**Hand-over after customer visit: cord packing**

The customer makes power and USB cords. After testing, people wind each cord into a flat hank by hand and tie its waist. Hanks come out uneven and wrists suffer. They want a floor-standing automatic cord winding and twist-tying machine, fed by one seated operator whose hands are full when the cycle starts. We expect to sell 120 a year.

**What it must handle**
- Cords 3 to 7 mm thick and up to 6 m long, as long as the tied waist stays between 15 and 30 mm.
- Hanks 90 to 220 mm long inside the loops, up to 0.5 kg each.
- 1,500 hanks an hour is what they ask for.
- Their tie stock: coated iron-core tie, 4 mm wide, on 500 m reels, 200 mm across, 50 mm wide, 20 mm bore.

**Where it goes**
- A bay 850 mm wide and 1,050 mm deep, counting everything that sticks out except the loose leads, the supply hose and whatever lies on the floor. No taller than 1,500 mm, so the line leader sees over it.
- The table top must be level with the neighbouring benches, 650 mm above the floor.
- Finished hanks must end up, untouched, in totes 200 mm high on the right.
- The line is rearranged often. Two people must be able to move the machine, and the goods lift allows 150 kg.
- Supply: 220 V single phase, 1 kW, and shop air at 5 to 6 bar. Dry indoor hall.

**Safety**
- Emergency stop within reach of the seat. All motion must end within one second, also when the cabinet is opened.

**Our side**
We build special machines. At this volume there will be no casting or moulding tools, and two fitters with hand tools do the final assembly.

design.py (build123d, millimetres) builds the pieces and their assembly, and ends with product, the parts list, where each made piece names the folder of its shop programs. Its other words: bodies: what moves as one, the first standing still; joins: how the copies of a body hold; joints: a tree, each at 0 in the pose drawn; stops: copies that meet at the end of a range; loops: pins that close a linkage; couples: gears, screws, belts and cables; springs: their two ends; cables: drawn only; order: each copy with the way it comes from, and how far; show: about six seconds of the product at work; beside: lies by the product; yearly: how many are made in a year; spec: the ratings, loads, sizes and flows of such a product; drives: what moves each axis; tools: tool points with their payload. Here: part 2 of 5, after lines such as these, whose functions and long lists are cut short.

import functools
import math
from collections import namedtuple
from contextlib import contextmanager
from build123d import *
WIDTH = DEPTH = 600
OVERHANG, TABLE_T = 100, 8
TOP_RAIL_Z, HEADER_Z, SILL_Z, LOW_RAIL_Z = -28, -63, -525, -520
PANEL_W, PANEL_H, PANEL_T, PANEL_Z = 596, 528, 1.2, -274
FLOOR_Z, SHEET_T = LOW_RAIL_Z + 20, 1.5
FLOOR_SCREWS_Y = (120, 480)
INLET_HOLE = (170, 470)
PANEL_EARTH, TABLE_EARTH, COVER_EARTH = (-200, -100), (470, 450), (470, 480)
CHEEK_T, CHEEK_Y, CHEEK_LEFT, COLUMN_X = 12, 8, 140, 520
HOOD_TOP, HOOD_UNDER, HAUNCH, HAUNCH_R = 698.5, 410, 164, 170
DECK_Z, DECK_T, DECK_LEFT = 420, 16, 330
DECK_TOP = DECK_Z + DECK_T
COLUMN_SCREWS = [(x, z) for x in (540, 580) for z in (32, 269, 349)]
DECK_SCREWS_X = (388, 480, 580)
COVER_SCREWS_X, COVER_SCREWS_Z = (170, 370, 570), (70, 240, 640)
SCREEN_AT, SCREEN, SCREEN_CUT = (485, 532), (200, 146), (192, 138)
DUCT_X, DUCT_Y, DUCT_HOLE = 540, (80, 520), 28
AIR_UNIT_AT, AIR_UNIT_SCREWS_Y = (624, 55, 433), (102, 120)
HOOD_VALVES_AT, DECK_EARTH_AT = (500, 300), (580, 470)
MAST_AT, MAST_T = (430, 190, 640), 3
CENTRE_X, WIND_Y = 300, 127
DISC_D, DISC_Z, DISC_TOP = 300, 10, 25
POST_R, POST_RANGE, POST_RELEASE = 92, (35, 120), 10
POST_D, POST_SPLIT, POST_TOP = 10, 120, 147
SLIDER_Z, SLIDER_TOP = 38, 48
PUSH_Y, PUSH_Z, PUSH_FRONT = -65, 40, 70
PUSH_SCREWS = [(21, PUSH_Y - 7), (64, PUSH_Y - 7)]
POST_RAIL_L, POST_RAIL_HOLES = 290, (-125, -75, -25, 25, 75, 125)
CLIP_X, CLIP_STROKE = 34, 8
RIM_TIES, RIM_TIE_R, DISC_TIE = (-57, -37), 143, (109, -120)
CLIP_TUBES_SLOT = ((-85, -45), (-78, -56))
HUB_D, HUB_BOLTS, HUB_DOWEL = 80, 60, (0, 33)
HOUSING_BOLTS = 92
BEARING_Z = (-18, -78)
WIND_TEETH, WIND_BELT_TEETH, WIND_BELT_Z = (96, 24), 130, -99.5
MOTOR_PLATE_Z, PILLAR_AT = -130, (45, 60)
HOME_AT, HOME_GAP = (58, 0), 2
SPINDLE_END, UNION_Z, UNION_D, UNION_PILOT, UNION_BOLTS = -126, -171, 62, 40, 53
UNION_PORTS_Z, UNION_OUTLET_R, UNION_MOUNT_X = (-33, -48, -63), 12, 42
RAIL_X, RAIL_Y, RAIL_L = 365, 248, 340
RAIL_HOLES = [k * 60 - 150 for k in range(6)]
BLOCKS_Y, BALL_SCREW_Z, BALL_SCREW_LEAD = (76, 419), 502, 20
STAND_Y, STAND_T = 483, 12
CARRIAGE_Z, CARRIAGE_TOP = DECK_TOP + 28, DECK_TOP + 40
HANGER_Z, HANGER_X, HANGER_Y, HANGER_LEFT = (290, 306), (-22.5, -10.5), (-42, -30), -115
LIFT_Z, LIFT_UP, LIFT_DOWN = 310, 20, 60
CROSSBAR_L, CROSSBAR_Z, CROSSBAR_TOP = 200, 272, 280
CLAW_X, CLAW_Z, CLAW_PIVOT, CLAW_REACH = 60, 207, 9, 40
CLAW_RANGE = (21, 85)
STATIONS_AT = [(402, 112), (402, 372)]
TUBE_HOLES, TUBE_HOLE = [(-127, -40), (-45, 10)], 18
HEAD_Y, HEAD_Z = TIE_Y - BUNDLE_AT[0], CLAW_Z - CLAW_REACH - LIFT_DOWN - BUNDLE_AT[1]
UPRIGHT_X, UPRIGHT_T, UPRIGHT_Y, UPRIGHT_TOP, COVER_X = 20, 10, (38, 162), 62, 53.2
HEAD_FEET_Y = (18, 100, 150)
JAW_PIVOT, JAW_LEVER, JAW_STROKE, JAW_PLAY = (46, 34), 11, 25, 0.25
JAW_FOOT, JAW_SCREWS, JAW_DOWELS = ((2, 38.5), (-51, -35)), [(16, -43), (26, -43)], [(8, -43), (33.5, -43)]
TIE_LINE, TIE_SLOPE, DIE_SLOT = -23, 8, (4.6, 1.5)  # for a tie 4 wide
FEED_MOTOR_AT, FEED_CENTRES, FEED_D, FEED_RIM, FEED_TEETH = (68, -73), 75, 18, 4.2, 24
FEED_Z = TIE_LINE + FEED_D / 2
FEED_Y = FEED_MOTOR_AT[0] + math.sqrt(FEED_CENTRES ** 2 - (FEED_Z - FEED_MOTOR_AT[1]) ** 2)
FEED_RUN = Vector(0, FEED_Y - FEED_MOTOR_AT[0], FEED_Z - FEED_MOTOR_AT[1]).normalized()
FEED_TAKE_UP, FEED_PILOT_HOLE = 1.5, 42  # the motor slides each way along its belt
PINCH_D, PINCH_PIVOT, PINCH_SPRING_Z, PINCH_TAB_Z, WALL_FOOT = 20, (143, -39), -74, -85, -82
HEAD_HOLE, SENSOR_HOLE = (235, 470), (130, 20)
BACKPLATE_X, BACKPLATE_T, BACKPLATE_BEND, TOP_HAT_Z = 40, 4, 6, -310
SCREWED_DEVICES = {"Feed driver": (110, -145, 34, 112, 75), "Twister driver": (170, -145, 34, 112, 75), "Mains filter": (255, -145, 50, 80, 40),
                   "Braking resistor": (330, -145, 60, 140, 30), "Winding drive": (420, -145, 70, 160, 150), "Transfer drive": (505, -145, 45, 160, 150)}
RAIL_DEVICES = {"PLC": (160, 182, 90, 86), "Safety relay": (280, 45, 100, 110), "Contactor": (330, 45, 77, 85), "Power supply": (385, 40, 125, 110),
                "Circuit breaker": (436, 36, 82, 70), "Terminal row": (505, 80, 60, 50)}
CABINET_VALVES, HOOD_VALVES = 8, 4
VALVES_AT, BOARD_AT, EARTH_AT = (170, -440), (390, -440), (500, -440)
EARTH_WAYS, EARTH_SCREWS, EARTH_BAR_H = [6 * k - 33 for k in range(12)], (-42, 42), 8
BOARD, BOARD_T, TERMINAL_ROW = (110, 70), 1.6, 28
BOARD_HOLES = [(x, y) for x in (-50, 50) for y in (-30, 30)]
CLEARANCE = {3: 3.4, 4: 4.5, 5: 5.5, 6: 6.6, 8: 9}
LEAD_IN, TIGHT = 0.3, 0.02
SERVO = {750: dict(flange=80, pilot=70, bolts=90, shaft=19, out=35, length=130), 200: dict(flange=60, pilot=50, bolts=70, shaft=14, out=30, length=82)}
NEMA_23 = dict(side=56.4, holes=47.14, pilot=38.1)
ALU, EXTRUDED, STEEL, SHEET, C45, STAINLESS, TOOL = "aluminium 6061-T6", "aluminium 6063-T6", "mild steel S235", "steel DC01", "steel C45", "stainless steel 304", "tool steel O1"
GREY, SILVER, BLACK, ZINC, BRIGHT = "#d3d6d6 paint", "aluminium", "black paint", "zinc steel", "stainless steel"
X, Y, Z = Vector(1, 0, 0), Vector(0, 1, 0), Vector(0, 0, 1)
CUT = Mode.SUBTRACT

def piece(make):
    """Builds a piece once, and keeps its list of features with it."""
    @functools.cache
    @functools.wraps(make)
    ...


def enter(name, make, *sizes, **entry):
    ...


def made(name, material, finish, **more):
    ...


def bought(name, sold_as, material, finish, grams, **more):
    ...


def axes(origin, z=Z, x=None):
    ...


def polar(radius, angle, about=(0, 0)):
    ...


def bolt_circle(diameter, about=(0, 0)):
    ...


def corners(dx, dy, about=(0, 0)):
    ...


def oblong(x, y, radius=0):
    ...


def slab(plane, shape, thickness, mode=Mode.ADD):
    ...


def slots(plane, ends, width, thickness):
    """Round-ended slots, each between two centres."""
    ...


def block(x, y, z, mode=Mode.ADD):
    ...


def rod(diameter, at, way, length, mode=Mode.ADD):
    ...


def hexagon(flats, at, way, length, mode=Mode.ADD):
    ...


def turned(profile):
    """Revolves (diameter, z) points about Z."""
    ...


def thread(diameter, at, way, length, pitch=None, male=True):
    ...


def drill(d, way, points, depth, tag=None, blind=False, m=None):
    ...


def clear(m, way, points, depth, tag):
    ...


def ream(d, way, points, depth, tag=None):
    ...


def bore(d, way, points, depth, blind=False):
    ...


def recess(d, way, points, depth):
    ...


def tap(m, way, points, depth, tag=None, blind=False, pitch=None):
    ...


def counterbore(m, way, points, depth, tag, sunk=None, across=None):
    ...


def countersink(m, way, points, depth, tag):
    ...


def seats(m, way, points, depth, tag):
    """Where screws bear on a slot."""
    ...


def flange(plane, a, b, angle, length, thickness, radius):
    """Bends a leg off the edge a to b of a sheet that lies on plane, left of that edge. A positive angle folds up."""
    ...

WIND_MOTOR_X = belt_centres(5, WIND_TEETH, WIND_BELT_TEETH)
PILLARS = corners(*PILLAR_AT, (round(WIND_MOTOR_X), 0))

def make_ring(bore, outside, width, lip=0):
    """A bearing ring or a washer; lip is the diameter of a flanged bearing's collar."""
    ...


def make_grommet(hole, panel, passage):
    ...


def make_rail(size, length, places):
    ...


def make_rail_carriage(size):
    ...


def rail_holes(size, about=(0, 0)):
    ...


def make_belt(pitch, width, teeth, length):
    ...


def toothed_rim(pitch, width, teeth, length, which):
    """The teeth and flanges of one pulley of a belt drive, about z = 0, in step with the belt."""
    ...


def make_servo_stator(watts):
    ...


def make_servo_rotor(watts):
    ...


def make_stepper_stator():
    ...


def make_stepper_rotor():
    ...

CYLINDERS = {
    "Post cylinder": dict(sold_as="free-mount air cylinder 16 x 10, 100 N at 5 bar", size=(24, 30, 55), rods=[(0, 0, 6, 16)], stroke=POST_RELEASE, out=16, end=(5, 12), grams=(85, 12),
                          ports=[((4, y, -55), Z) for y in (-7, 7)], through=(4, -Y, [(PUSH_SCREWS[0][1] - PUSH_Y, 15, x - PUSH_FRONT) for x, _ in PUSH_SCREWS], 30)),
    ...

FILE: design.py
@bought("Stop button contacts", "contact block with carrier for a 22 mm stop button, 2 NC, 3 A", "pa6", "#a9b4c4 plastic", 32)
def make_stop_button_contacts():
    with BuildPart() as contacts:
        rod(30, (0, 0, 0), -Z, 8)
        slab(Plane.XZ.offset(-14), [(-16, -8), (16, -8), (16, -14), (22, -14), (22, -24), (15, -24), (13, -34), (-13, -34), (-15, -24), (-22, -24), (-22, -14), (-16, -14)], 28)
        tap(22, -Z, [(0, 0, 0)], 13, pitch=1.5)
    return contacts.part


@bought("Pedal", "foot switch 10 A, change-over, with 2 m lead", "steel", BLACK, 350)
def make_pedal():
    with BuildPart() as pedal:
        block((-38, 38), (-50, 50), (0, 8))
        slab(Plane.YZ.offset(-41), [(-52, 8), (50, 8), (50, 34, 6), (-52, 22, 4)], 82)
    return pedal.part


@bought("Mains plug", "moulded mains plug GB 1002, three pins, 250 V 10 A, on its cord", "pvc", "black plastic", 28)
def make_mains_plug():
    with BuildPart() as plug:
        slab(Plane.XY, [(-27, -5), (-8, -6), (0, -17, 3), (16, -17, 2), (16, 17, 2), (0, 17, 3), (-8, 6), (-27, 5)], 26)
        for y, z in ((-7, 8), (7, 8), (0, 19)):
            block((16, 34), (y - 0.75, y + 0.75), (z - 3, z + 3))
    return plug.part


# ---------------------------------------------------------------- hood


def cheek(front):
    outer, inward = (0, Y) if front else (CHEEK_T, -Y)
    with BuildPart() as plate:
        slab(Plane.XZ.offset(-CHEEK_T), [(WIDTH, 0), (WIDTH, HOOD_TOP, 2), (CHEEK_LEFT, HOOD_TOP), (CHEEK_LEFT, HOOD_UNDER), (COLUMN_X - HAUNCH, HOOD_UNDER, HAUNCH_R),
                                         (COLUMN_X, HOOD_UNDER - HAUNCH, HAUNCH_R), (COLUMN_X, 0)], CHEEK_T)
        if front:
            slab(Plane.XZ.offset(-CHEEK_T), oblong(*[(c - s / 2, c + s / 2) for c, s in zip(SCREEN_AT, SCREEN_CUT)], 3), CHEEK_T, CUT)
        counterbore(8, inward, [(x, outer, z) for x, z in COLUMN_SCREWS], CHEEK_T, "groove", 5, 15)
        counterbore(8, inward, [(x, outer, DECK_Z + DECK_T / 2) for x in DECK_SCREWS_X], CHEEK_T, "deck", 5, 15)
        tap(4, -Z, [(x, CHEEK_T / 2, HOOD_TOP) for x in COVER_SCREWS_X], 10, blind=True)
        tap(4, -X, [(WIDTH, CHEEK_T / 2, z) for z in COVER_SCREWS_Z], 10, blind=True)
    return plate.part


@made("Front cheek", ALU, GREY)
def make_front_cheek():
    return cheek(True)


@made("Rear cheek", ALU, GREY)
def make_rear_cheek():
    return cheek(False)


MAST_FEET = [(MAST_AT[0] + 20, MAST_AT[1] + side * 11) for side in (-1, 1)]


@made("Tube mast", STEEL, ZINC)
def make_tube_mast():
    """Carries the fixed end of the tubes and leads that swing to the carriage."""
    x, y, z = MAST_AT
    plane, foot = Plane.YZ.offset(x), DECK_TOP + 2 * MAST_T
    with BuildPart() as mast:
        slab(plane, [(y - 20, foot), (y + 20, foot), (y + 20, z + 20, 10), (y - 20, z + 20, 10)], MAST_T)
        flange(plane, (y - 20, foot), (y + 20, foot), 90, 24, MAST_T, MAST_T)
        drill(22, X, [MAST_AT], MAST_T)
        clear(5, -Z, [(*at, DECK_TOP + MAST_T) for at in MAST_FEET], MAST_T, "deck")
    return mast.part


@made("Deck", ALU, SILVER)
def make_deck():
    front, rear, middle = CHEEK_Y + CHEEK_T, DEPTH - CHEEK_Y - CHEEK_T, DECK_Z + DECK_T / 2
    feet = [(RAIL_X + side * 20, y) for side in (-1, 1) for y in (BLOCKS_Y[0] - 10, BLOCKS_Y[1] + 10, STAND_Y + STAND_T / 2)]
    with BuildPart() as deck:
        block((DECK_LEFT, WIDTH), (front, rear), (DECK_Z, DECK_TOP))
        drill(DUCT_HOLE, -Z, [(DUCT_X, y, DECK_TOP) for y in DUCT_Y], DECK_T)
        counterbore(8, -Z, [(540, y, DECK_TOP) for y in (40, DEPTH - 40)], DECK_T, "column")
        clear(5, Z, [(x, y, DECK_Z) for x, y in feet], DECK_T, "stands")
        tap(4, -Z, [(RAIL_X, RAIL_Y + y, DECK_TOP) for y in RAIL_HOLES], 12, blind=True)
        tap(4, -Z, [(HOOD_VALVES_AT[0], HOOD_VALVES_AT[1] + side * 10 * (HOOD_VALVES + 1), DECK_TOP) for side in (-1, 1)] + [(*DECK_EARTH_AT, DECK_TOP)], 12, blind=True)
        tap(5, -Z, [(x, y, DECK_TOP) for x, y in MAST_FEET], 10, blind=True)
        tap(12, -Z, [(x, y, DECK_TOP) for x, y in STATIONS_AT], DECK_T, pitch=1)
        for y, way in ((front, Y), (rear, -Y)):
            tap(8, way, [(x, y, middle) for x in DECK_SCREWS_X], 16, blind=True)
        tap(4, -X, [(WIDTH, y, middle) for y in AIR_UNIT_SCREWS_Y], 10, blind=True)
    return deck.part


@made("Hood cover", SHEET, GREY)
def make_hood_cover():
    top, front, rear = Plane.XY.offset(HOOD_TOP), CHEEK_Y, DEPTH - CHEEK_Y
    edges = (front + CHEEK_T / 2, rear - CHEEK_T / 2)
    with BuildPart() as cover:
        slab(top, oblong((CHEEK_LEFT, WIDTH - SHEET_T), (front, rear)), SHEET_T)
        flange(top, (WIDTH - SHEET_T, front), (WIDTH - SHEET_T, rear), -90, HOOD_TOP - SHEET_T - 1, SHEET_T, SHEET_T)
        drill(5, -Z, [(x, y, HOOD_TOP + SHEET_T) for x in COVER_SCREWS_X for y in edges], SHEET_T, "cheek", m=4)
        drill(5, -X, [(WIDTH + SHEET_T, y, z) for z in COVER_SCREWS_Z for y in edges], SHEET_T, "cheek", m=4)
        drill(5.5, -X, [(WIDTH + SHEET_T, y, DECK_Z + DECK_T / 2) for y in AIR_UNIT_SCREWS_Y], SHEET_T)
        drill(16, -X, [(WIDTH + SHEET_T, *INLET_HOLE)], SHEET_T)  # air hose
        clear(4, -X, [(WIDTH + SHEET_T, *COVER_EARTH)], SHEET_T, "earth")
    return cover.part


TOUCH = "touch screen 7 inch, 24 V 8 W, cut-out 192 x 138"
SCREEN_CLAMPS = corners(60, 60)


@bought("Screen case", TOUCH, "abs", "black plastic", 480)
def make_screen_case():
    with BuildPart() as case:
        slab(Plane.XY, oblong(*[(-s / 2, s / 2) for s in SCREEN], 4), 6)
        chamfer(case.edges().group_by(Axis.Z)[-1], 2)
        slab(Plane.XY, oblong(*[(0.5 - s / 2, s / 2 - 0.5) for s in SCREEN_CUT], 4), -30)
        block((-91, 91), (-64, 64), (5.5, 6), CUT)
        block((-77, 77), (-41, 49), (4.5, 6), CUT)
        block((10, 42), (-50, -36), (-38, -30))  # supply and serial plug
        tap(4, Z, [(x, y, -30) for x, y in SCREEN_CLAMPS], 7)
    return case.part


@bought("Screen glass", TOUCH, "glass", "#56637c plastic", 80)
def make_screen_glass():
    with BuildPart() as glass:
        block((-77, 77), (-41, 49), (4.5, 5.3))
    return glass.part


@bought("Screen clamp", "panel clamp of the touch screen, for 12 mm", "steel", ZINC, 12)
def make_screen_clamp():
    with BuildPart() as clamp:
        slab(Plane.YZ.offset(-7), [(-6, -30), (10, -30), (10, -CHEEK_T), (16, -CHEEK_T), (16, -CHEEK_T - 2), (12, -CHEEK_T - 2), (12, -32), (-6, -32)], 14)
        clear(4, Z, [(0, 0, -32)], 2, "case")
    return clamp.part


@bought("Wire duct", "slotted wire duct 40 x 40, 418 long", "pvc", "#b4bccb plastic", 110)
def make_wire_duct():
    side = [(20, 0), (20, 32), (18.5, 33), (18.5, 36), (19.2, 36), (18.5, 38.5), (17, 38.5), (17, 32), (18.5, 31), (18.5, 2)]
    with BuildPart() as duct:
        slab(Plane.XY.offset(1), side + [(-x, y) for x, y in side[::-1]], DECK_Z - 2)
        with Locations(*[(0, 18, z) for z in range(18, DECK_Z - 10, 12)]):
            Box(42, 20, 5, mode=CUT)
        clear(5, -Y, [(0, 2, z) for z in (60, DECK_Z - 60)], 2, "groove")
    return duct.part


@bought("Duct cover", "cover of the wire duct, 40 wide, 418 long", "pvc", "#b9cbe6 plastic", 45)
def make_duct_cover():
    side = [(20.4, 40), (20.4, 34), (19.2, 34), (18.6, 36), (19.25, 36), (19.25, 38.5)]
    with BuildPart() as cover:
        slab(Plane.XY.offset(1), side + [(-x, y) for x, y in side[::-1]], DECK_Z - 2)
    return cover.part


AIR_UNIT = "filter regulator G1/4 with gauge and bracket, 0.5 to 8.5 bar, for 8 mm hose"


@bought("Air unit body", AIR_UNIT, "aluminium", SILVER, 210)
def make_air_unit_body():
    wall, screws_z = WIDTH + SHEET_T - AIR_UNIT_AT[0], DECK_Z + DECK_T / 2 - AIR_UNIT_AT[2]
    with BuildPart() as body:
        slab(Plane.XY.offset(-19), oblong((-20, 20), (-20, 20), 3), 38)
        block((wall, -20), (-17, 72), (-14, 14))
        for side in (-1, 1):
            hexagon(17, (0, 20 * side, 0), Y * side, 8)
            rod(14, (0, 28 * side, 0), Y * side, 10)
            rod(8.1, (0, 38 * side, 0), Y * -side, 14, CUT)
        hexagon(14, (20, 0, 0), X, 7)
        tap(10, -X, [(27, 0, 0)], 8, pitch=1)
        for side in (-1, 1):
            tap(28, Z * -side, [(0, 0, 19 * side)], 7, pitch=1.5)
        clear(4, -X, [(-20, y - AIR_UNIT_AT[1], screws_z) for y in AIR_UNIT_SCREWS_Y], -20 - wall, "deck")
    return body.part


@bought("Air unit knob", AIR_UNIT, "pom", "black plastic", 30)
def make_air_unit_knob():
    with BuildPart() as knob:
        turned([(0, 13), (28, 13), (28, 19), (34, 19), (34, 28), (27, 30), (27, 48), (30, 48), (30, 74), (27, 77), (0, 77)])
        thread(28, (0, 0, 13), Z, 6, 1.5)
        with Locations((0, 0, 64)), PolarLocations(15.5, 10):
            Cylinder(1.5, 28, mode=CUT)
    return knob.part


@bought("Air unit bowl", AIR_UNIT, "pc", "#cdbf9a plastic", 25)
def make_air_unit_bowl():
    with BuildPart() as bowl:
        turned([(24, -13), (28, -13), (28, -19), (32, -19), (30, -54), (22, -62), (9, -63), (9, -76), (0, -76), (0, -60), (20, -59), (24, -53)])
        thread(28, (0, 0, -13), -Z, 6, 1.5)
    return bowl.part


@bought("Air unit gauge", AIR_UNIT, "steel", BLACK, 55)
def make_air_unit_gauge():
    with BuildPart() as gauge:
        turned([(0, 20), (10, 20), (10, 27), (36, 27), (41, 30), (41, 52), (37, 52), (37, 50), (0, 50)])
        thread(10, (0, 0, 20), Z, 7, 1)
    return gauge.part


def valve_places(count):
    return [20 * k - 10 * (count - 1) for k in range(count)]


@piece
def make_valve_manifold(count):
    half = 10 * count + 16
    with BuildPart() as manifold:
        block((-half, half), (-29, 29), (0, 22))
        for x in valve_places(count):
            block((x - 9, x + 9), (-28, 28), (22, 48))
            for y in (-9, 9):
                rod(10, (x, y, 48), Z, 12)
        rod(14, (-half, 14, 11), -X, 16)  # supply
        rod(14, (half, 14, 11), X, 16)  # on to the next island, or plugged
        rod(12, (half, -16, 11), X, 20)  # silencer
        counterbore(4, -Z, [(side * (half - 6), 0, 22) for side in (-1, 1)], 22, "foot", 14)
    return manifold.part


@piece
def make_valve_coils(count):
    with BuildPart() as coils:
        for x in valve_places(count):
            block((x - 9, x + 9), (28, 56), (23, 48))
        block((-10 * count + 1, 10 * count - 1), (36, 52), (48, 56))  # plug strip
    return coils.part


for name, count, sold_as in (("Cabinet valve", CABINET_VALVES, "valve island, eight 5/2 solenoid valves, 24 V 2.5 W"),
                             ("Hood valve", HOOD_VALVES, "valve island, dump valve and three 5/2 solenoid valves with pilot check, 24 V 2.5 W")):
    enter(name + " manifold", make_valve_manifold, count, bought=sold_as, material="aluminium", finish=SILVER, grams=150 * count + 80)
    enter(name + " coils", make_valve_coils, count, bought=sold_as, material="pbt", finish="black plastic", grams=40 * count)

# ---------------------------------------------------------------- electrics

BACKPLATE = axes((BACKPLATE_X, 0, 0), X, Y)
TOP_HAT_Y = (70, 305, 540)
DEVICES = {"Winding drive": ("servo drive 230 V, 750 W, 5.1 A, 15 A peak, pulse input, stop input, brake chopper and dynamic brake", "black plastic", 1300),
           "Transfer drive": ("servo drive 230 V, 200 W, 1.6 A, 4.8 A peak, pulse input, stop input, built-in braking resistor and dynamic brake", "black plastic", 850),
           "Braking resistor": ("braking resistor 40 ohm, 200 W, in an aluminium case", SILVER, 420),
           "Feed driver": ("stepper driver 20 to 50 V, 4.2 A", BLACK, 280), "Twister driver": ("stepper driver 20 to 50 V, 4.2 A", BLACK, 280),
           "Mains filter": ("mains filter 250 V 10 A", "nickel", 250), "PLC": ("PLC 24 V, 24 inputs, 24 transistor outputs 0.5 A, four pulse channels", "#e4e2da plastic", 750),
           "Safety relay": ("safety relay 24 V, two channels, monitored manual reset, three instant contacts and three delayed by 0.5 s, 6 A", "yellow plastic", 320),
           "Contactor": ("contactor 9 A with mirror contact, coil 24 V DC with diode", "grey plastic", 350),
           "Power supply": ("power supply 230 V to 24 V, 10 A, 240 W, for top-hat rail", SILVER, 900),
           "Circuit breaker": ("circuit breaker C10 with 30 mA residual-current trip, two poles", "white plastic", 240),
           "Terminal row": ("six fuse terminals with 5 x 20 fuses and four 0 V terminals, 2.5 mm2, with end clamps, for top-hat rail", "grey plastic", 170)}


@made("Backplate", "aluminium 5052-H32", SILVER)
def make_backplate():
    foot, face = FLOOR_Z + SHEET_T + BACKPLATE_T + BACKPLATE_BEND, BACKPLATE_X + BACKPLATE_T
    fixings = [(y, z + side * (high / 2 + 6)) for y, z, _, high, _ in SCREWED_DEVICES.values() for side in (-1, 1)]
    fixings += [(y, TOP_HAT_Z) for y in TOP_HAT_Y] + [(VALVES_AT[0] + side * 10 * (CABINET_VALVES + 1), VALVES_AT[1]) for side in (-1, 1)]
    fixings += [(EARTH_AT[0] + y, EARTH_AT[1]) for y in EARTH_SCREWS]
    with BuildPart() as plate:
        slab(BACKPLATE, oblong((50, 550), (foot, -12)), BACKPLATE_T)
        flange(BACKPLATE, (50, foot), (550, foot), -90, 30, BACKPLATE_T, BACKPLATE_BEND)
        drill(6, -X, [(face, y, TOP_RAIL_Z) for y in (240, 420)], BACKPLATE_T, "groove", m=5)
        drill(6, -Z, [(20, y, foot - BACKPLATE_BEND) for y in FLOOR_SCREWS_Y], BACKPLATE_T, "floor", m=5)
        tap(4, -X, [(face, y, z) for y, z in fixings], BACKPLATE_T)
        tap(3, -X, [(face, BOARD_AT[0] + y, BOARD_AT[1] + z) for y, z in BOARD_HOLES], BACKPLATE_T)
    return plate.part


@piece
def make_screwed_device(name):
    wide, high, deep = SCREWED_DEVICES[name][2:]
    with BuildPart() as device:
        block((-wide / 2, wide / 2), (-high / 2 - 12, high / 2 + 12), (0, 3))
        block((-wide / 2, wide / 2), (-high / 2, high / 2), (3, deep))
        for side in (-1, 1):  # plugs
            block((-8, 8), (side * 6, side * (high / 2 - 6)), (deep, deep + 9))
        if deep > 50:  # cooling fins
            with Locations(*[(-wide / 2, 0, z) for z in range(14, deep - 20, 10)]):
                Box(16, high, 5, mode=CUT)
        clear(4, -Z, [(0, side * (high / 2 + 6), 3) for side in (-1, 1)], 3, "foot")
    return device.part


@piece
def make_rail_device(name):
    wide, high, deep = RAIL_DEVICES[name][1:]
    side = [(high / 2, 5), (high / 2, 0.7 * deep), (0.3 * high, 0.7 * deep), (0.3 * high, deep)]
    barb = [(17.7, 5), (17, 6.2), (17, 6.5), (17.5, 6.5), (17.5, 7.5)]
    with BuildPart() as device:
        slab(Plane.YZ.offset(-wide / 2), side + [(-y, z) for y, z in side[::-1]], wide)
        slab(Plane.YZ.offset(-wide / 2), barb + [(-y, z) for y, z in barb[::-1]], wide, CUT)  # top-hat rail EN 60715, 35 x 7.5
        for y in (-1, 1):  # the sprung claws
            block((-wide / 2, wide / 2), (16 * y, 17.5 * y), (7.5, 24), CUT)
            block((-wide / 2, wide / 2), (19 * y, 20.5 * y), (5, 24), CUT)
        with Locations(*[(0, y * high, 0.7 * deep) for y in (-0.4, 0.4)]), GridLocations(9, 1, int(wide // 9), 1):
            Cylinder(2, 6, mode=CUT)
    return device.part


for name, (sold_as, finish, grams) in DEVICES.items():
    enter(name, make_screwed_device if name in SCREWED_DEVICES else make_rail_device, name, bought=sold_as, material="aluminium" if "aluminium" in sold_as else "PC V0", finish=finish, grams=grams)


@bought("Top-hat rail", "top-hat rail EN 60715, 35 x 7.5, 490 long", "steel", ZINC, 160)
def make_top_hat_rail():
    side = [(13.5, 0), (13.5, 6.5), (17.5, 6.5), (17.5, 7.5), (12.5, 7.5), (12.5, 1)]
    with BuildPart() as rail:
        slab(Plane.YZ.offset(TOP_HAT_Y[0] - 10), side + [(-y, z) for y, z in side[::-1]], 490)
        clear(4, -Z, [(x, 0, 1) for x in TOP_HAT_Y], 1, "foot")
    return rail.part


@made("Valve board", "FR4", "green")
def make_valve_board():
    with BuildPart() as board:
        slab(Plane.XY, oblong(*[(-s / 2, s / 2) for s in BOARD]), BOARD_T)
        drill(3.2, -Z, [(x, y, BOARD_T) for x, y in BOARD_HOLES], BOARD_T, "standoff", m=3)
    return board.part


@bought("Earth bar", "earth bar, twelve ways for 2.5 mm2, with clamp screws", "brass", "brass", 55)
def make_earth_bar():
    """Screwed to the bare backplate. Its clamp screws are not drawn"""
    with BuildPart() as bar:
        block((EARTH_SCREWS[0] - 5, EARTH_SCREWS[1] + 5), (-5, 5), (0, EARTH_BAR_H))
        recess(4, -Z, [(x, 0, EARTH_BAR_H) for x in EARTH_WAYS], 6)
        clear(4, -Z, [(x, 0, EARTH_BAR_H) for x in EARTH_SCREWS], EARTH_BAR_H, "foot")
    return bar.part


@bought("Earth lug", "ring terminal M4, 2.5 mm2, with serrated washer", "copper", "tin", 2)
def make_earth_lug():
    with BuildPart() as lug:
        rod(9, (0, 0, 0), Z, 1)
        block((-2.5, 2.5), (0, 9), (0, 1))
        rod(5, (0, 8, 2.5), Y, 10)
        clear(4, -Z, [(0, 0, 1)], 1, "stud")
    return lug.part


enter("Earth washer", make_ring, 4.5, 16, 4, bought="toothed earthing washer 4.5 x 16 x 4, for groove 8", material="steel", finish=ZINC, grams=6)
enter("Hose grommet", make_grommet, 16, SHEET_T, 10, bought="open grommet for a 16 hole, bore 10", material="rubber", finish="black rubber", grams=1)
enter("Table grommet", make_grommet, DUCT_HOLE, TABLE_T, 25, bought="open grommet for a 28 hole in 8 mm plate, bore 25", material="rubber", finish="black rubber", grams=3)
enter("Deck grommet", make_grommet, DUCT_HOLE, DECK_T, 25, bought="open grommet for a 28 hole in 16 mm plate, bore 25", material="rubber", finish="black rubber", grams=4)
enter("Mast grommet", make_grommet, 22, MAST_T, 18, bought="open grommet for a 22 hole in 3 mm plate, bore 18", material="rubber", finish="black rubber", grams=2)
enter("Carriage grommet", make_grommet, TUBE_HOLE, CARRIAGE_TOP - CARRIAGE_Z, 14, bought="open grommet for an 18 hole in 12 mm plate, bore 14", material="rubber", finish="black rubber", grams=2)
enter("Cable sleeve", make_ring, 5.2, 8, 40, bought="rubber cable sleeve 5 x 8 x 40", material="rubber", finish="black rubber", grams=1)


# ---------------------------------------------------------------- turntable: origin on its axis, at the table top

KEYWAY = (11, (-103, -86), 8)  # key DIN 6885, 8 x 7 x 25


@made("Spindle housing", ALU, SILVER)
def make_spindle_housing():
    top, foot, seat = BEARING_Z[0] + 16, BEARING_Z[1], 62 - TIGHT  # bearings 6206
    with BuildPart() as housing:
        turned([(63, top), (71, top), (72, top - 0.5), (72, -TABLE_T), (108, -TABLE_T), (108, -20), (76, -20), (76, foot + 0.5), (75, foot), (63, foot), (seat, foot + 0.5),
                (seat, foot + 16), (56, foot + 16), (56, top - 16), (seat, top - 16), (seat, top - 0.5)])
        clear(6, Z, [(x, y, -20) for x, y in bolt_circle(HOUSING_BOLTS)], 12, "table")
    return housing.part


@made("Spindle", C45, "blackened steel")
def make_spindle():
    top, end, (floor, centres, width) = DISC_Z + 3, SPINDLE_END, KEYWAY
    with BuildPart() as spindle:
        turned([(17, top), (HUB_D - 1.04, top), (HUB_D - 0.04, top - 0.5), (HUB_D - 0.04, 3), (38, 3), (38, -2), (30, -2), (30, end + 1), (28, end), (18.5, end), (18.5, end + 18),
                (16, end + 18), (16, top - 0.5)])
        thread(30, (0, 0, end), Z, 12, 1.5)
        rod(20, (0, 0, end), Z, 14, CUT)
        thread(20, (0, 0, end), Z, 14, 1.5, male=False)
        slots(axes((floor, 0, 0), X, Z), [[(z, 0) for z in centres]], width, 5)
        tap(6, -Z, [(x, y, top) for x, y in bolt_circle(HUB_BOLTS)], 10)
        drill(5.2, -Z, [(*HUB_DOWEL, top)], 10)  # the rim centres the disc; its dowel only sets which way round it goes
    return spindle.part


@made("Spindle sleeve", C45, "blackened steel")
def make_spindle_sleeve():
    with BuildPart() as sleeve:
        low, high = BEARING_Z[1] + 16, BEARING_Z[0]
        turned([(31, low), (38, low), (38, high), (31, high), (30.2, high - 0.4), (30.2, low + 0.4)])
    return sleeve.part


@bought("Spindle pulley", "timing pulley HTD 5M, 96 teeth, 25 mm belt, bore 30, keyway, M6 in the web", "aluminium", SILVER, 950)
def make_spindle_pulley():
    with BuildPart() as pulley:
        toothed_rim(5, 25, WIND_TEETH, WIND_BELT_TEETH, 0)
        for side in (-1, 1):
            rod(132, (0, 0, side * 5), Z * side, 10, CUT)
        rod(52, (0, 0, -15.5), Z, 31)
        rod(39.5, (0, 0, 15.5), Z, 6)
        rod(30.02, (0, 0, -16), Z, 40, CUT)
        block((0, 18.3), (-4.01, 4.01), (-16, 24), CUT)
        tap(6, Z, [(*HOME_AT, -5)], 10, "flag")  # a screw's head is the flag of the home switch
    return pulley.part


@bought("Motor pulley", "timing pulley HTD 5M, 24 teeth, 25 mm belt, bore 19, keyway", "aluminium", SILVER, 75)
def make_motor_pulley():
    with BuildPart() as pulley:
        toothed_rim(5, 25, WIND_TEETH, WIND_BELT_TEETH, 1)
        rod(34, (0, 0, -14.5), -Z, 9)
        rod(19.02, (0, 0, -24), Z, 40, CUT)
        block((0, 12.3), (-3.01, 3.01), (-24, 16), CUT)
        tap(5, -Y, [(0, 17, -19)], 8.5, "set")
    return pulley.part


@bought("Spindle nut", "bearing lock nut KM6, M30 x 1.5, self-locking", "steel", "blackened steel", 45)
def make_spindle_nut():
    with BuildPart() as nut:
        rod(45, (0, 0, 0), Z, 7)
        with PolarLocations(22.5, 4):
            Box(4, 5, 20, mode=CUT)
        tap(30, Z, [(0, 0, 0)], 7, pitch=1.5)
    return nut.part


enter("Winding belt", make_belt, 5, 25, WIND_TEETH, WIND_BELT_TEETH, bought="timing belt HTD 5M, 5 mm pitch, 25 wide, endless, 650 long", material="rubber", finish="black rubber", grams=55, flexible=True)
for name, watts, torque, grams in (("Winding motor", 750, 2.39, (2200, 600)), ("Transfer motor", 200, 0.64, (720, 200))):
    sold_as = f"AC servo motor {watts} W, 230 V, {torque} N m, 3000 rpm, with 17-bit encoder"
    enter(name + " stator", make_servo_stator, watts, bought=sold_as, material="aluminium", finish=BLACK, grams=grams[0])
    enter(name + " rotor", make_servo_rotor, watts, bought=sold_as, material="steel", finish="ground steel", grams=grams[1])
UNION = "rotary union, six air passages M5, flange 62 with pilot 40, 1000 rpm, 10 bar"
ARM_SCREWS, ARM_T, HOME_Z = [(113, -12), (113, 12)], 4, WIND_BELT_Z - 5 - 6 - HOME_GAP
MOUNT_POST, MOUNT_H = 35, 15
UNION_LUG = MOTOR_PLATE_Z - ARM_T - MOUNT_POST - MOUNT_H - UNION_Z


@made("Union carrier", ALU, SILVER)
def make_union_carrier():
    """A cup with room for six fittings; a finger reaches them by the windows."""
    top, low, roof = SPINDLE_END + 11, UNION_Z, SPINDLE_END - 7
    with BuildPart() as carrier:
        turned([(15, top), (18, top), (20, top - 1), (20, SPINDLE_END + 3), (18, SPINDLE_END + 3), (18, SPINDLE_END), (UNION_D - 1, SPINDLE_END), (UNION_D, SPINDLE_END - 0.5),
                (UNION_D, low + 0.5), (UNION_D - 1, low), (UNION_PILOT + 1, low), (UNION_PILOT, low + 0.5), (UNION_PILOT, roof), (18, roof), (14, roof + 2), (14, top - 0.5)])
        thread(20, (0, 0, top), -Z, 8, 1.5)
        tap(4, Z, [(x, y, low) for x, y in bolt_circle(UNION_BOLTS)], 10, blind=True)
        for side in (-1, 1):
            drill(20, X * -side, [(side * UNION_D / 2, 0, low + 22)], 16)
    return carrier.part


@bought("Union rotor", UNION, "stainless steel", BRIGHT, 300)
def make_union_rotor():
    with BuildPart() as rotor:
        turned([(0, 2), (UNION_PILOT - 0.04, 2), (UNION_PILOT - 0.04, 0), (UNION_D, 0), (UNION_D, -8), (20, -8), (20, -68), (24, -68), (24, -74), (0, -74)])
        clear(4, Z, [(x, y, -8) for x, y in bolt_circle(UNION_BOLTS)], 8, "carrier")
        tap(5, -Z, [(*polar(UNION_OUTLET_R, 30 + 60 * k), 2) for k in range(6)], 6, "port")
    return rotor.part


@bought("Union stator", UNION, "aluminium", SILVER, 220)
def make_union_stator():
    with BuildPart() as stator:
        rod(42, (0, 0, UNION_LUG), -Z, 67)
        block((18, UNION_MOUNT_X + 8), (-8, 8), (UNION_LUG - 8, UNION_LUG))
        rod(20.06, (0, 0, 0), -Z, 69, CUT)
        rod(24.2, (0, 0, -67.95), -Z, 6.2, CUT)
        for z in UNION_PORTS_Z:
            for side in (-1, 1):
                rod(10, (0, 19 * side, z), Y * side, 18)
        clear(5, Z, [(UNION_MOUNT_X, 0, UNION_LUG - 8)], 8, "mount")
    return stator.part


@bought("Union mount", "rubber mount 15 x 15, stud and thread M5", "rubber", "black rubber", 9)
def make_union_mount():
    """Takes the union's drag, and lets it follow the spindle's run-out."""
    with BuildPart() as mount:
        turned([(0, 0), (15, 0), (15, MOUNT_H), (5, MOUNT_H), (5, MOUNT_H + 8), (0, MOUNT_H + 8)])
        thread(5, (0, 0, MOUNT_H), Z, 8)
        tap(5, Z, [(0, 0, 0)], 7)
    return mount.part


@made("Torque arm", STEEL, ZINC)
def make_torque_arm():
    under, tip = MOTOR_PLATE_Z - ARM_T, UNION_MOUNT_X - 8
    with BuildPart() as arm:
        slab(Plane.XY.offset(under), [(tip, -13, 3), (122, -19, 3), (122, 19, 3), (tip, 13, 3)], ARM_T)
        tap(5, Z, [(UNION_MOUNT_X, 0, under)], ARM_T, "mount")
        tap(12, Z, [(*HOME_AT, under)], ARM_T, pitch=1)
        slots(Plane.XY.offset(under), [((x - 3, y), (x + 3, y)) for x, y in ARM_SCREWS], 4.5, ARM_T)
        seats(4, Z, [(x, y, under) for x, y in ARM_SCREWS], ARM_T, "plate")
    return arm.part


@made("Motor pillar", "free-cutting steel 11SMnPb30", ZINC)
def make_motor_pillar():
    length = -MOTOR_PLATE_Z - 10 - TABLE_T
    with BuildPart() as pillar:
        turned([(0, 0), (19, 0), (20, 0.5), (20, length), (4.6, length), (4.6, length + 2), (6, length + 2), (6, length + 7.3), (4.6, length + 8), (0, length + 8)])
        thread(6, (0, 0, length + 8), -Z, 6)
        tap(8, Z, [(0, 0, 0)], 18, blind=True)
        drill(6, X, [(-10, 0, length / 2)], 20)  # for a tommy bar
    return pillar.part


@made("Motor plate", ALU, SILVER)
def make_motor_plate():
    plane, middle = Plane.XY.offset(MOTOR_PLATE_Z), round(WIND_MOTOR_X)
    with BuildPart() as plate:
        slab(plane, oblong((middle - 62, middle + 62), (-75, 75), 6), 10)
        bore(SERVO[750]["pilot"] + 0.1, Z, [(WIND_MOTOR_X, 0, MOTOR_PLATE_Z)], 10)
        slots(plane, [((x - 4, y), (x + 4, y)) for x, y in PILLARS], 9, 10)  # to tighten the belt
        seats(8, Z, [(x, y, MOTOR_PLATE_Z) for x, y in PILLARS], 10, "pillar")
        tap(5, Z, [(x, y, MOTOR_PLATE_Z) for x, y in bolt_circle(SERVO[750]["bolts"], (WIND_MOTOR_X, 0))], 10)
        tap(4, Z, [(x, y, MOTOR_PLATE_Z) for x, y in ARM_SCREWS], 10)
    return plate.part


SETTING = (POST_RANGE[0] - POST_R, POST_RANGE[1] - POST_R)


@made("Disc", ALU, SILVER)
def make_disc():
    (near, y), (far, _) = PUSH_SCREWS
    thick, under = DISC_TOP - DISC_Z, Plane.XY.offset(DISC_Z)
    with BuildPart() as disc:
        rod(DISC_D, (0, 0, DISC_Z), Z, thick)
        bore(HUB_D, Z, [(0, 0, DISC_Z)], 3, blind=True)
        slots(under, [((0, -19), (0, 19))], 14, thick)  # air tubes
        slots(under, [((s * (near + SETTING[0] + 0.25), s * y), (s * (far + SETTING[1] - 0.25), s * y)) for s in (1, -1)], 4.5, thick)
        slots(under, [((s * (near + SETTING[0] - 6), s * y), (s * (far + SETTING[1] + 6), s * y)) for s in (1, -1)], 12, 8)
        counterbore(6, -Z, [(x, y, DISC_TOP) for x, y in bolt_circle(HUB_BOLTS)], thick - 3, "spindle")
        ream(5 - TIGHT, -Z, [(*HUB_DOWEL, DISC_TOP)], thick - 3)
        tap(3, -Z, [(x, 0, DISC_TOP) for x in POST_RAIL_HOLES], 8, blind=True)
        slots(under, [CLIP_TUBES_SLOT], 12, thick)
        ties = [polar(RIM_TIE_R, angle) for angle in RIM_TIES] + [polar(DISC_TIE[0] + side * 6, DISC_TIE[1]) for side in (-1, 1)]
        drill(3.5, -Z, [(x, y, DISC_TOP) for x, y in ties], thick)
    return disc.part


@piece
def make_cable_tie(wide, high):
    """A loop round that much, down from z = 0 and out from x = 0."""
    with BuildPart() as tie:
        slab(Plane.XZ.offset(-1.25), oblong((-1, wide + 1), (-high - 1, 1), 1), 2.5)
        slab(Plane.XZ.offset(-1.25), oblong((0, wide), (-high, 0)), 2.5, CUT)
        block((2, 6), (-2, 2), (0, 4))
    return tie.part


for name, sizes in (("Rim tie", (DISC_D / 2 + 4 - RIM_TIE_R - 0.3, DISC_TOP - DISC_Z)), ("Disc tie", (11.4, DISC_TOP - DISC_Z + 4))):
    enter(name, make_cable_tie, *sizes, bought="cable tie 2.5 x 100", material="PA6", finish="white plastic", grams=0.2, flexible=True)
POST_RAIL = "profile rail miniature 12, 290 long, with two long carriages, 3.72 kN, 36 N m"
enter("Post rail", make_rail, 12, POST_RAIL_L, POST_RAIL_HOLES, bought=POST_RAIL, material="bearing steel", finish="ground steel", grams=188)
enter("Post carriage", make_rail_carriage, 12, bought=POST_RAIL, material="bearing steel", finish="ground steel", grams=54)


@made("Nut bar", STEEL, ZINC)
def make_nut_bar():
    (near, y), (far, _) = PUSH_SCREWS
    with BuildPart() as bar:
        slab(Plane.XY.offset(DISC_Z + 2), oblong((near - 6, far + 6), (y - 5.5, y + 5.5), 2), 6)
        tap(4, -Z, [(x, y, DISC_Z + 8) for x, y in PUSH_SCREWS], 6)
    return bar.part


PUSH_BLOCK = ((-4, 25), (PUSH_Y - 12, PUSH_Y + 12))
WEIGHT_SCREWS = [(13, PUSH_Y - 6), (19, PUSH_Y + 6)]


@made("Post slider", ALU, SILVER)
def make_post_slider():
    """Origin under the post. The arm reaches out to the cylinder's rod."""
    (left, right), (front, back) = PUSH_BLOCK
    with BuildPart() as slider:
        slab(Plane.XY.offset(SLIDER_Z), [(-15, 15), (-15, -15), (left, -15, 5), (left, front), (right, front), (right, -15, 5), (CLIP_X + 11, -15), (CLIP_X + 11, 15)], SLIDER_TOP - SLIDER_Z)
        block((left, right), (front, back), (DISC_TOP + 2, SLIDER_TOP + 5))
        counterbore(3, -Z, [(x, y, SLIDER_TOP) for x, y in rail_holes(12)], 10, "carriage")
        counterbore(3, Z, [(CLIP_X - 6, 6, SLIDER_Z), (CLIP_X + 6, -6, SLIDER_Z)], 10, "clip", 4)
        tap(8, -Z, [(0, 0, SLIDER_TOP)], 10)
        tap(4, -Z, [(x, y, SLIDER_TOP + 5) for x, y in WEIGHT_SCREWS], 8, blind=True)
        tap(5, X, [(left, PUSH_Y, PUSH_Z)], 10, blind=True)
    return slider.part


@made("Balance weight", ALU, SILVER)
def make_balance_weight():
    with BuildPart() as weight:
        block(*PUSH_BLOCK, (SLIDER_TOP + 5, SLIDER_TOP + 19))
        clear(4, -Z, [(x, y, SLIDER_TOP + 19) for x, y in WEIGHT_SCREWS], 14, "slider")
    return weight.part


@made("Winding post", "stainless steel 303", BRIGHT)
def make_winding_post():
    top = POST_SPLIT - SLIDER_TOP
    with BuildPart() as post:
        turned([(0, -9.5), (6.4, -9.5), (8, -8.7), (8, -2), (6.4, -2), (6.4, 0), (16, 0), (16, 14), (POST_D, 22), (POST_D, top - 0.3), (POST_D - 0.6, top), (0, top)])
        thread(8, (0, 0, -9.5), Z, 7.5)
        tap(5, -Z, [(0, 0, top)], 10, blind=True)
        drill(4, Y, [(0, -8, 7)], 16)  # for a tommy bar
    return post.part


@made("Post tip", "stainless steel 303", BRIGHT)
def make_post_tip():
    """Screwed off for post spacings under 110, where the grippers come down over the posts."""
    top = POST_TOP - POST_SPLIT
    with BuildPart() as tip:
        turned([(0, -9), (3.8, -9), (5, -8.4), (5, -2), (3.8, -2), (3.8, 0), (POST_D, 0), (POST_D, top - 2), (POST_D - 3, top), (0, top)])
        thread(5, (0, 0, -9), Z, 7)
        drill(3, Y, [(0, -POST_D / 2, top - 7)], POST_D)  # for a tommy bar
    return tip.part


@bought("Clip cap", "urethane cap 20 x 12 with M4 insert", "TPU", "#c8a800 plastic", 5)
def make_clip_cap():
    with BuildPart() as cap:
        turned([(0, 0), (20, 0), (20, 10), (17, 12), (0, 12)])
        tap(4, Z, [(0, 0, 0)], 7)
    return cap.part


# ---------------------------------------------------------------- transfer

TRANSFER_RAIL = "profile rail and carriage 15, standard, 340 long, 11.4 kN"
enter("Transfer rail", make_rail, 15, RAIL_L, tuple(RAIL_HOLES), bought=TRANSFER_RAIL, material="bearing steel", finish="ground steel", grams=490)

enter("Transfer carriage", make_rail_carriage, 15, bought=TRANSFER_RAIL, material="bearing steel", finish="ground steel", grams=180)
BALL_SCREW = "ball screw 16 x 20, C7, 415 long, ends machined, with flanged nut"
NUT_BOLTS = [polar(19, side + a) for side in (0, 180) for a in (-45, 0, 45)]  # flange DIN 69051-5, form B
NUT_FEET = corners(27, 8, (RAIL_X - CENTRE_X, -5))
BUFFER_Z = CARRIAGE_Z + 6


@made("Bearing block", ALU, SILVER)
def make_bearing_block():
    """Origin on the screw's axis, in the face toward the carriage."""
    foot = DECK_TOP - BALL_SCREW_Z
    with BuildPart() as stand:
        slab(Plane.XZ.offset(-20), [(-30, foot), (30, foot), (30, 22, 8), (-30, 22, 8)], 20)
        drill(23, Y, [(0, 0, 0)], 20)
        bore(28, -Y, [(0, 20, 0)], 8, blind=True)  # bearing 6001
        tap(4, -Y, [(x, 20, 0) for x in (-21, 21)], 10, blind=True)
        tap(4, Y, [(0, 0, BUFFER_Z - BALL_SCREW_Z)], 12, blind=True)
        tap(5, Z, [(x, 10, foot) for x in (-20, 20)], 12, blind=True)
    return stand.part


@made("Bearing retainer", STEEL, ZINC)
def make_bearing_retainer():
    with BuildPart() as retainer:
        slab(Plane.XZ.offset(-22), oblong((-28, 28), (-18, 18), 8), 2)
        drill(23, -Y, [(0, 22, 0)], 2)
        clear(4, -Y, [(x, 22, 0) for x in (-21, 21)], 2, "block")
    return retainer.part


@bought("Buffer", "rubber buffer 15 x 12, stud M4", "rubber", "black rubber", 5)
def make_buffer():
    with BuildPart() as buffer:
        turned([(0, -10), (4, -10), (4, 0), (15, 0), (14, 12), (0, 12)])
        thread(4, (0, 0, 0), -Z, 10)
    return buffer.part


@bought("Ball screw shaft", BALL_SCREW, "steel", "ground steel", 580)
def make_ball_screw_shaft():
    front, rear = BLOCKS_Y[0] - 12, BLOCKS_Y[1] + 12
    with BuildPart() as shaft:
        turned([(0, front - 9), (11, front - 9), (12, front - 8.5), (12, front), (16, front), (16, rear), (12, rear), (12, rear + 17), (10, rear + 17), (10, rear + 32), (0, rear + 32)])
        thread(12, (0, 0, rear + 8), Z, 9, 1)
    return shaft.part


@bought("Ball screw nut", BALL_SCREW, "steel", "ground steel", 190)
def make_ball_screw_nut():
    with BuildPart() as nut:
        rod(48, (0, 0, 0), Z, 10)
        block((-24, 24), (-20, 20), (0, 10), Mode.INTERSECT)
        rod(27.96, (0, 0, 0), -Z, 35)
        rod(16.06, (0, 0, 10), -Z, 45, CUT)
        clear(5, -Z, [(x, y, 10) for x, y in NUT_BOLTS], 10, "block")
    return nut.part


@bought("Screw lock nut", "bearing lock nut M12 x 1, self-locking", "steel", "blackened steel", 7)
def make_screw_lock_nut():
    with BuildPart() as nut:
        rod(16.5, (0, 0, 0), Z, 3)
        hexagon(17, (0, 0, 3), Z, 5)
        tap(12, Z, [(0, 0, 0)], 8, pitch=1)
    return nut.part


@piece
def make_coupling(outside, length, first, second):
    with BuildPart() as coupling:
        rod(outside, (0, 0, 0), Z, length)
        rod(first, (0, 0, 0), Z, length / 2, CUT)
        rod(second, (0, 0, length / 2), Z, length / 2, CUT)
        for z, side in ((0, 1), (length, -1)):  # slit hubs, and the slits that let it flex
            block((-0.5, 0.5), (0, side * outside), (z, z + side * 0.3 * length), CUT)
            block((-outside, outside), (-side * 0.2 * outside, side * outside), (z + side * 0.3 * length, z + side * (0.3 * length + 0.8)), CUT)
    return coupling.part


enter("Screw coupling", make_coupling, 30, 32, 10, 14, bought="slit clamp coupling 30 x 32, bores 10 and 14, with clamp screws, 4 N m", material="aluminium", finish=SILVER, grams=45)
enter("Twister coupling", make_coupling, 20, 25, 8, 8, bought="slit clamp coupling 20 x 25, bores 8, with clamp screws, 1.5 N m", material="aluminium", finish=SILVER, grams=16)


@made("Motor stand", ALU, SILVER)
def make_motor_stand():
    """Origin on the screw's axis, in the face that takes the motor."""
    foot = DECK_TOP - BALL_SCREW_Z
    with BuildPart() as stand:
        slab(Plane.XZ, [(-33, foot), (33, foot), (33, 33, 5), (-33, 33, 5)], STAND_T)
        bore(SERVO[200]["pilot"] + 0.1, -Y, [(0, 0, 0)], STAND_T)
        tap(4, -Y, [(x, 0, z) for x, z in bolt_circle(SERVO[200]["bolts"])], STAND_T)
        tap(5, Z, [(x, -STAND_T / 2, foot) for x in (-20, 20)], 12, blind=True)
    return stand.part


# ---------------------------------------------------------------- carriage, lift and claws: origin under the bundle, at the table top

WEB_Y, LIFT_SWITCHES = sum(HANGER_Y) / 2, (-16, -95)
HANGER_TOPS = [(-100, WEB_Y), (-45, WEB_Y), (-16.5, -12), (-16.5, 20)]
HANGER_TIES = (345, 445)


@made("Carriage plate", ALU, SILVER)
def make_carriage_plate():
    with BuildPart() as plate:
        slab(Plane.XY.offset(CARRIAGE_Z), [(-142, -55, 8), (-112, -55), (-101, -44, 10), (-8, -44), (4, -32, 10), (112, -32, 3), (112, 32, 3), (-36, 32), (-142, -12, 8)], CARRIAGE_TOP - CARRIAGE_Z)
        drill(TUBE_HOLE, -Z, [(x, y, CARRIAGE_TOP) for x, y in TUBE_HOLES], 12, "tubes")
        counterbore(4, -Z, [(x, y, CARRIAGE_TOP) for x, y in rail_holes(15, (RAIL_X - CENTRE_X, 0))], 12, "carriage", 5)
        clear(5, -Z, [(x, y, CARRIAGE_TOP) for x, y in HANGER_TOPS], 12, "hanger")
        tap(4, -Z, [(x, y, CARRIAGE_TOP) for x, y in NUT_FEET], 12)
    return plate.part


@made("Nut block", ALU, SILVER)
def make_nut_block():
    middle = RAIL_X - CENTRE_X
    with BuildPart() as housing:
        block((middle - 32, middle + 32), (-20, 10), (CARRIAGE_TOP, BALL_SCREW_Z + 20))
        bore(28, -Y, [(middle, 10, BALL_SCREW_Z)], 30)
        tap(5, -Y, [(middle + x, 10, BALL_SCREW_Z + z) for x, z in NUT_BOLTS], 12, blind=True)
        clear(4, -Z, [(x, y, BALL_SCREW_Z + 20) for x, y in NUT_FEET], BALL_SCREW_Z + 20 - CARRIAGE_TOP, "plate")
    return housing.part


@made("Hanger web", ALU, SILVER)
def make_hanger_web():
    with BuildPart() as web:
        block((HANGER_LEFT, HANGER_X[0]), HANGER_Y, (HANGER_Z[0], CARRIAGE_Z))
        tap(5, -Z, [(x, y, CARRIAGE_Z) for x, y in HANGER_TOPS[:2]], 15, blind=True)
        tap(4, -X, [(HANGER_X[0], WEB_Y, z) for z in HANGER_TIES], 11, blind=True)
    return web.part


@made("Hanger side", ALU, SILVER)
def make_hanger_side():
    with BuildPart() as side:
        block(HANGER_X, (HANGER_Y[0], 30), (HANGER_Z[1], CARRIAGE_Z))
        tap(5, -Z, [(x, y, CARRIAGE_Z) for x, y in HANGER_TOPS[2:]], 15, blind=True)
        tap(4, -X, [(HANGER_X[1], -y, LIFT_Z - z) for _, y, z in CYLINDERS["Lift cylinder"]["through"][2]], 12)
        counterbore(4, -X, [(HANGER_X[1], WEB_Y, z) for z in HANGER_TIES], 12, "web", 5)
    return side.part


@made("Crossbar", ALU, SILVER)
def make_crossbar():
    """Post spacings of 110 to 240: each gripper is set at least 32 inside its post, and under 160 the loop guard is taken off.
    Spacings of 70 to 110: the posts' tips are off, the grippers stand at the slots' inner ends, and each one's fingers change places,
    so that the blades stand 10 to 18 from the middle, inside the posts; such coils are tied 8 further forward."""
    under, thick = Plane.XY.offset(CROSSBAR_Z), CROSSBAR_TOP - CROSSBAR_Z
    with BuildPart() as bar:
        slab(under, oblong((-CROSSBAR_L / 2, CROSSBAR_L / 2), (-28, 28), 2), thick)
        slots(under, [[(i * x, y) for x in CLAW_RANGE] for i, y in corners(1, 10)], 4.5, thick)
        seats(4, -Z, [(x, y, CROSSBAR_TOP) for x, y in corners(CLAW_X, 10)], thick, "gripper")
        countersink(4, Z, [(0, y, CROSSBAR_Z) for y in (-21, 21)], thick, "lift")
        tap(4, Z, [(x, 0, CROSSBAR_Z) for x in (-13, 13)], thick)
        tap(3, -Z, [(CLAW_X + 5, 21, CROSSBAR_TOP)], thick, "post")
    return bar.part


@made("Loop guard", STAINLESS, BRIGHT)
def make_loop_guard():
    plane = Plane.XY.offset(CROSSBAR_Z - 2)
    with BuildPart() as guard:
        slab(plane, oblong((-20, 20), (-12, 12)), 2)
        for side in (1, -1):
            flange(plane, (20 * side, -12 * side), (20 * side, 12 * side), -75, 32, 2, 2)
        clear(4, Z, [(x, 0, CROSSBAR_Z - 2) for x in (-13, 13)], 2, "crossbar")
    return guard.part


GRIPPER = "angular gripper air cylinder 20 with geared jaws, opens 180 degrees, 1.1 N m at 5 bar"
CLAW_SCREWS, CLAW_T, CLAW_CRANK, CLAW_PLAY = (-13, -19), 4, 3, 0.3


@bought("Gripper body", GRIPPER, "aluminium", SILVER, 220)
def make_gripper_body():
    top = CROSSBAR_Z - CLAW_Z
    with BuildPart() as body:
        slab(Plane.XY.offset(13), oblong((-15, 15), (-21, 21), 1.5), top - 13)
        slab(Plane.YZ.offset(-14), [(-19, 13), (-19, -9, 8), (19, -9, 8), (19, 13)], 28)
        block((-6.05, 6.05), (-20, 20), (-10, 13), CUT)
        for y in (-CLAW_PIVOT, CLAW_PIVOT):
            rod(4, (-7, y, 0), X, 14)
        tap(4, -Z, [(0, y, top) for y in (-10, 10)], 10)
        tap(5, Y, [(4, -21, z) for z in (55, 36)], 4.6, "port")
    return body.part


@piece
def make_gripper_jaw(first):
    """Origin on its pivot; drawn shut. Teeth of module 1, 18 to the circle, keep the two jaws in step."""
    flank = [(7, 5.6), (8.46, 5.6), (9, 4.8), (9.5, 3.4), (10, 1.7)]
    with BuildPart() as jaw:
        rod(15.5, (-6, 0, 0), X, 12)
        for middle in range(first, 221, 20):
            slab(Plane.YZ.offset(-6), [polar(r, middle + side * a) for side in (-1, 1) for r, a in flank[::-side]], 12)
        block((-6, 6), (-4, 4), (-22, 0))
        rod(4.04, (-6, 0, 0), X, 12, CUT)
        clear(3, Y, [(0, -4, z) for z in CLAW_SCREWS], 8, "finger")
    return jaw.part


for end, first in (("rear", 60), ("front", 50)):
    enter(f"Gripper {end} jaw", make_gripper_jaw, first, bought=GRIPPER, material="steel", finish="blackened steel", grams=25)


def claw_finger(side, crank):
    """Origin on its jaw's pivot; drawn shut. The blade is cranked aside and passes its mate's, so their two Vs close on any bundle from 12 to 35."""
    shank, far = [(4, -23), (9, -23), (9, -10.5), (4, -10.5)], side * (crank + CLAW_T)
    blade = [(9, -10.5), (9, -30, 10), (4, -49, 10), (-12, -59, 10), (-30, -58, 1.2), (-30, -55, 1.2), (-14, -53, 8), (-2, -CLAW_REACH - 1.5, 2.5), (-11, -26, 1.2), (-11, -23, 1.2), (4, -23, 2), (4, -10.5)]
    slab(Plane.YZ.offset(far), blade, -side * CLAW_T)
    slab(Plane.YZ.offset(far), shank, -far - side * 5)
    tap(3, -Y, [(0, 9, z) for z in CLAW_SCREWS], 5)


@made("Claw finger", STAINLESS, BRIGHT)
def make_claw_finger():
    with BuildPart() as finger:
        claw_finger(1, CLAW_CRANK)
    return finger.part


@made("Outer claw finger", STAINLESS, BRIGHT)
def make_outer_claw_finger():
    with BuildPart() as finger:
        claw_finger(-1, CLAW_CRANK + CLAW_T + CLAW_PLAY)
    return finger.part


# ---------------------------------------------------------------- tying head: origin on the twister's axis

STEPPER = "NEMA 23 stepper motor, 56 x 56, D shaft 8 x 30, 1.2 N m, 2.8 A"
for name in ("Feed motor", "Twister motor"):
    enter(name + " stator", make_stepper_stator, bought=STEPPER, material="laminated steel", finish=BLACK, grams=520)
    enter(name + " rotor", make_stepper_rotor, bought=STEPPER, material="steel", finish="ground steel", grams=180)
FEED_BELT = (3, 9, (FEED_TEETH, FEED_TEETH), FEED_TEETH + 2 * FEED_CENTRES // 3)
FEED_BELT_X = 44.5
enter("Feed belt", make_belt, *FEED_BELT, bought="timing belt HTD 3M, 3 mm pitch, 9 wide, endless, 222 long", material="rubber", finish="black rubber", grams=5, flexible=True)
WASHER_T = 0.8
enter("Washer M4", make_ring, 4.3, 9, WASHER_T, bought="ISO7089 M4", finish=ZINC)
UPRIGHT_BACK, WALL_T = UPRIGHT_X + UPRIGHT_T, 10
JAW_ROD_Z, JAW_PIN_Y, JAW_NOSE_Y = JAW_PIVOT[1] + JAW_LEVER, JAW_PIVOT[0] - JAW_STROKE / 2, JAW_PIVOT[0] + 45
JAW_MOUNT = [(JAW_NOSE_Y - z, JAW_ROD_Z + y) for _, y, z in CYLINDERS["Jaw cylinder"]["through"][2]]
BLOCK_SCREWS, DIE_SCREWS, BRACKET_SCREWS = [(58, 7), (70, -25)], [(-16, -19), (-8, -29)], [(-16, 58), (-16, 70)]
WALL_SCREWS_Z, COVER_SCREWS, FLAG_Y = (-72, -52, 48), [(60, -12), (145, 15)], 82
TWISTER_FLAT, ROLLER_FLAT = (3.5, (28, 40)), (3.5, (32, 50))
PINCH_AT, TIE_EYE_Z = (FEED_Y, TIE_LINE - PINCH_D / 2), -31
TAB_STOP = (UPRIGHT_Y[1] + WALL_T - PINCH_PIVOT[0], PINCH_PIVOT[1] - WALL_FOOT)
PINCH_SWING = round(math.degrees(math.asin((PINCH_PIVOT[1] - PINCH_TAB_Z) / math.hypot(*TAB_STOP)) - math.atan2(TAB_STOP[1], TAB_STOP[0])), 2)


@made("Head upright", ALU, BLACK)
def make_head_upright():
    def face(points):
        return [(UPRIGHT_BACK, y, z) for y, z in points]

    (front, rear), half, toe = UPRIGHT_Y, NEMA_23["holes"] / 2, JAW_FOOT[0][0]
    motor_screws, (_, dy, dz) = corners(half, half, FEED_MOTOR_AT), FEED_RUN * FEED_TAKE_UP
    with BuildPart() as upright:
        slab(Plane.YZ.offset(UPRIGHT_X), [(toe, -HEAD_Z), (rear, -HEAD_Z), (rear, UPRIGHT_TOP), (front - 3, UPRIGHT_TOP, 4), (front - 3, -34, 6), (toe, -34, 4)], UPRIGHT_T)
        bore(FEED_PILOT_HOLE, X, [(UPRIGHT_X, *FEED_MOTOR_AT)], UPRIGHT_T)
        slots(Plane.YZ.offset(UPRIGHT_X), [((y - dy, z - dz), (y + dy, z + dz)) for y, z in motor_screws], CLEARANCE[4], UPRIGHT_T)  # to tighten the belt
        seats(4, -X, face(motor_screws), UPRIGHT_T, "motor")
        bore(16 - TIGHT / 2, X, [(UPRIGHT_X, FEED_Y, FEED_Z)], UPRIGHT_T)  # bearings F688
        drill(6, -X, face([SENSOR_HOLE]), UPRIGHT_T)
        ream(4 - TIGHT, -X, face(JAW_DOWELS), UPRIGHT_T)
        tap(4, -X, face(JAW_MOUNT + JAW_SCREWS + COVER_SCREWS), UPRIGHT_T)
        tap(5, -X, face([PINCH_PIVOT]), UPRIGHT_T)
        tap(6, -X, face([JAW_PIVOT]), UPRIGHT_T)
        tap(8, -X, face([(FLAG_Y + 5, 0)]), UPRIGHT_T, pitch=1)
        clear(4, -X, face(BLOCK_SCREWS), UPRIGHT_T, "block")
        tap(5, Z, [(UPRIGHT_X + UPRIGHT_T / 2, y, -HEAD_Z) for y in HEAD_FEET_Y], 14, blind=True)
        tap(4, -Y, [(UPRIGHT_X + UPRIGHT_T / 2, rear, z) for z in WALL_SCREWS_Z], 12, blind=True)
    return upright.part


@made("Head wall", ALU, BLACK)
def make_head_wall():
    front, rear, half = UPRIGHT_Y[1], UPRIGHT_Y[1] + WALL_T, NEMA_23["holes"] / 2
    with BuildPart() as wall:
        slab(Plane.XZ.offset(-rear), [(4, WALL_FOOT), (UPRIGHT_BACK + 1, WALL_FOOT), (UPRIGHT_BACK + 1, 55), (16, 55), (4, 30, 6), (-30, 30, 4), (-30, -40, 4), (4, -40, 6)], WALL_T)
        bore(NEMA_23["pilot"] + 0.1, -Y, [(0, rear, 0)], WALL_T)
        tap(4, -Y, [(x, rear, z) for x, z in corners(half, half)], WALL_T)
        clear(4, -Y, [(UPRIGHT_X + UPRIGHT_T / 2, rear, z) for z in WALL_SCREWS_Z], WALL_T, "upright")
        countersink(4, -Y, [(0, rear, TIE_EYE_Z)], WALL_T, None)  # the eye that leads the tie to the rollers
        recess(8.5, Y, [(14, front, PINCH_SPRING_Z)], 8)
    return wall.part


@made("Belt cover", SHEET, BLACK)
def make_belt_cover():
    (front, rear), bend = UPRIGHT_Y, 2 * PANEL_T
    plane, leg = Plane.YZ.offset(COVER_X - PANEL_T), COVER_X - UPRIGHT_BACK - bend
    (y0, y1), (z0, z1) = (front - 3 + bend, rear - bend), (1 - HEAD_Z, UPRIGHT_TOP - bend)
    with BuildPart() as cover:
        slab(plane, oblong((y0, y1), (z0, z1)), PANEL_T)
        for a, b in (((y1, z0), (y1, z1 - 1)), ((y1 - 1, z1), (y0 + 1, z1)), ((y0, z1 - 1), (y0, z0))):
            flange(plane, a, b, -90, leg, PANEL_T, PANEL_T)
        clear(4, -X, [(COVER_X, y, z) for y, z in COVER_SCREWS], PANEL_T, "upright")
    return cover.part
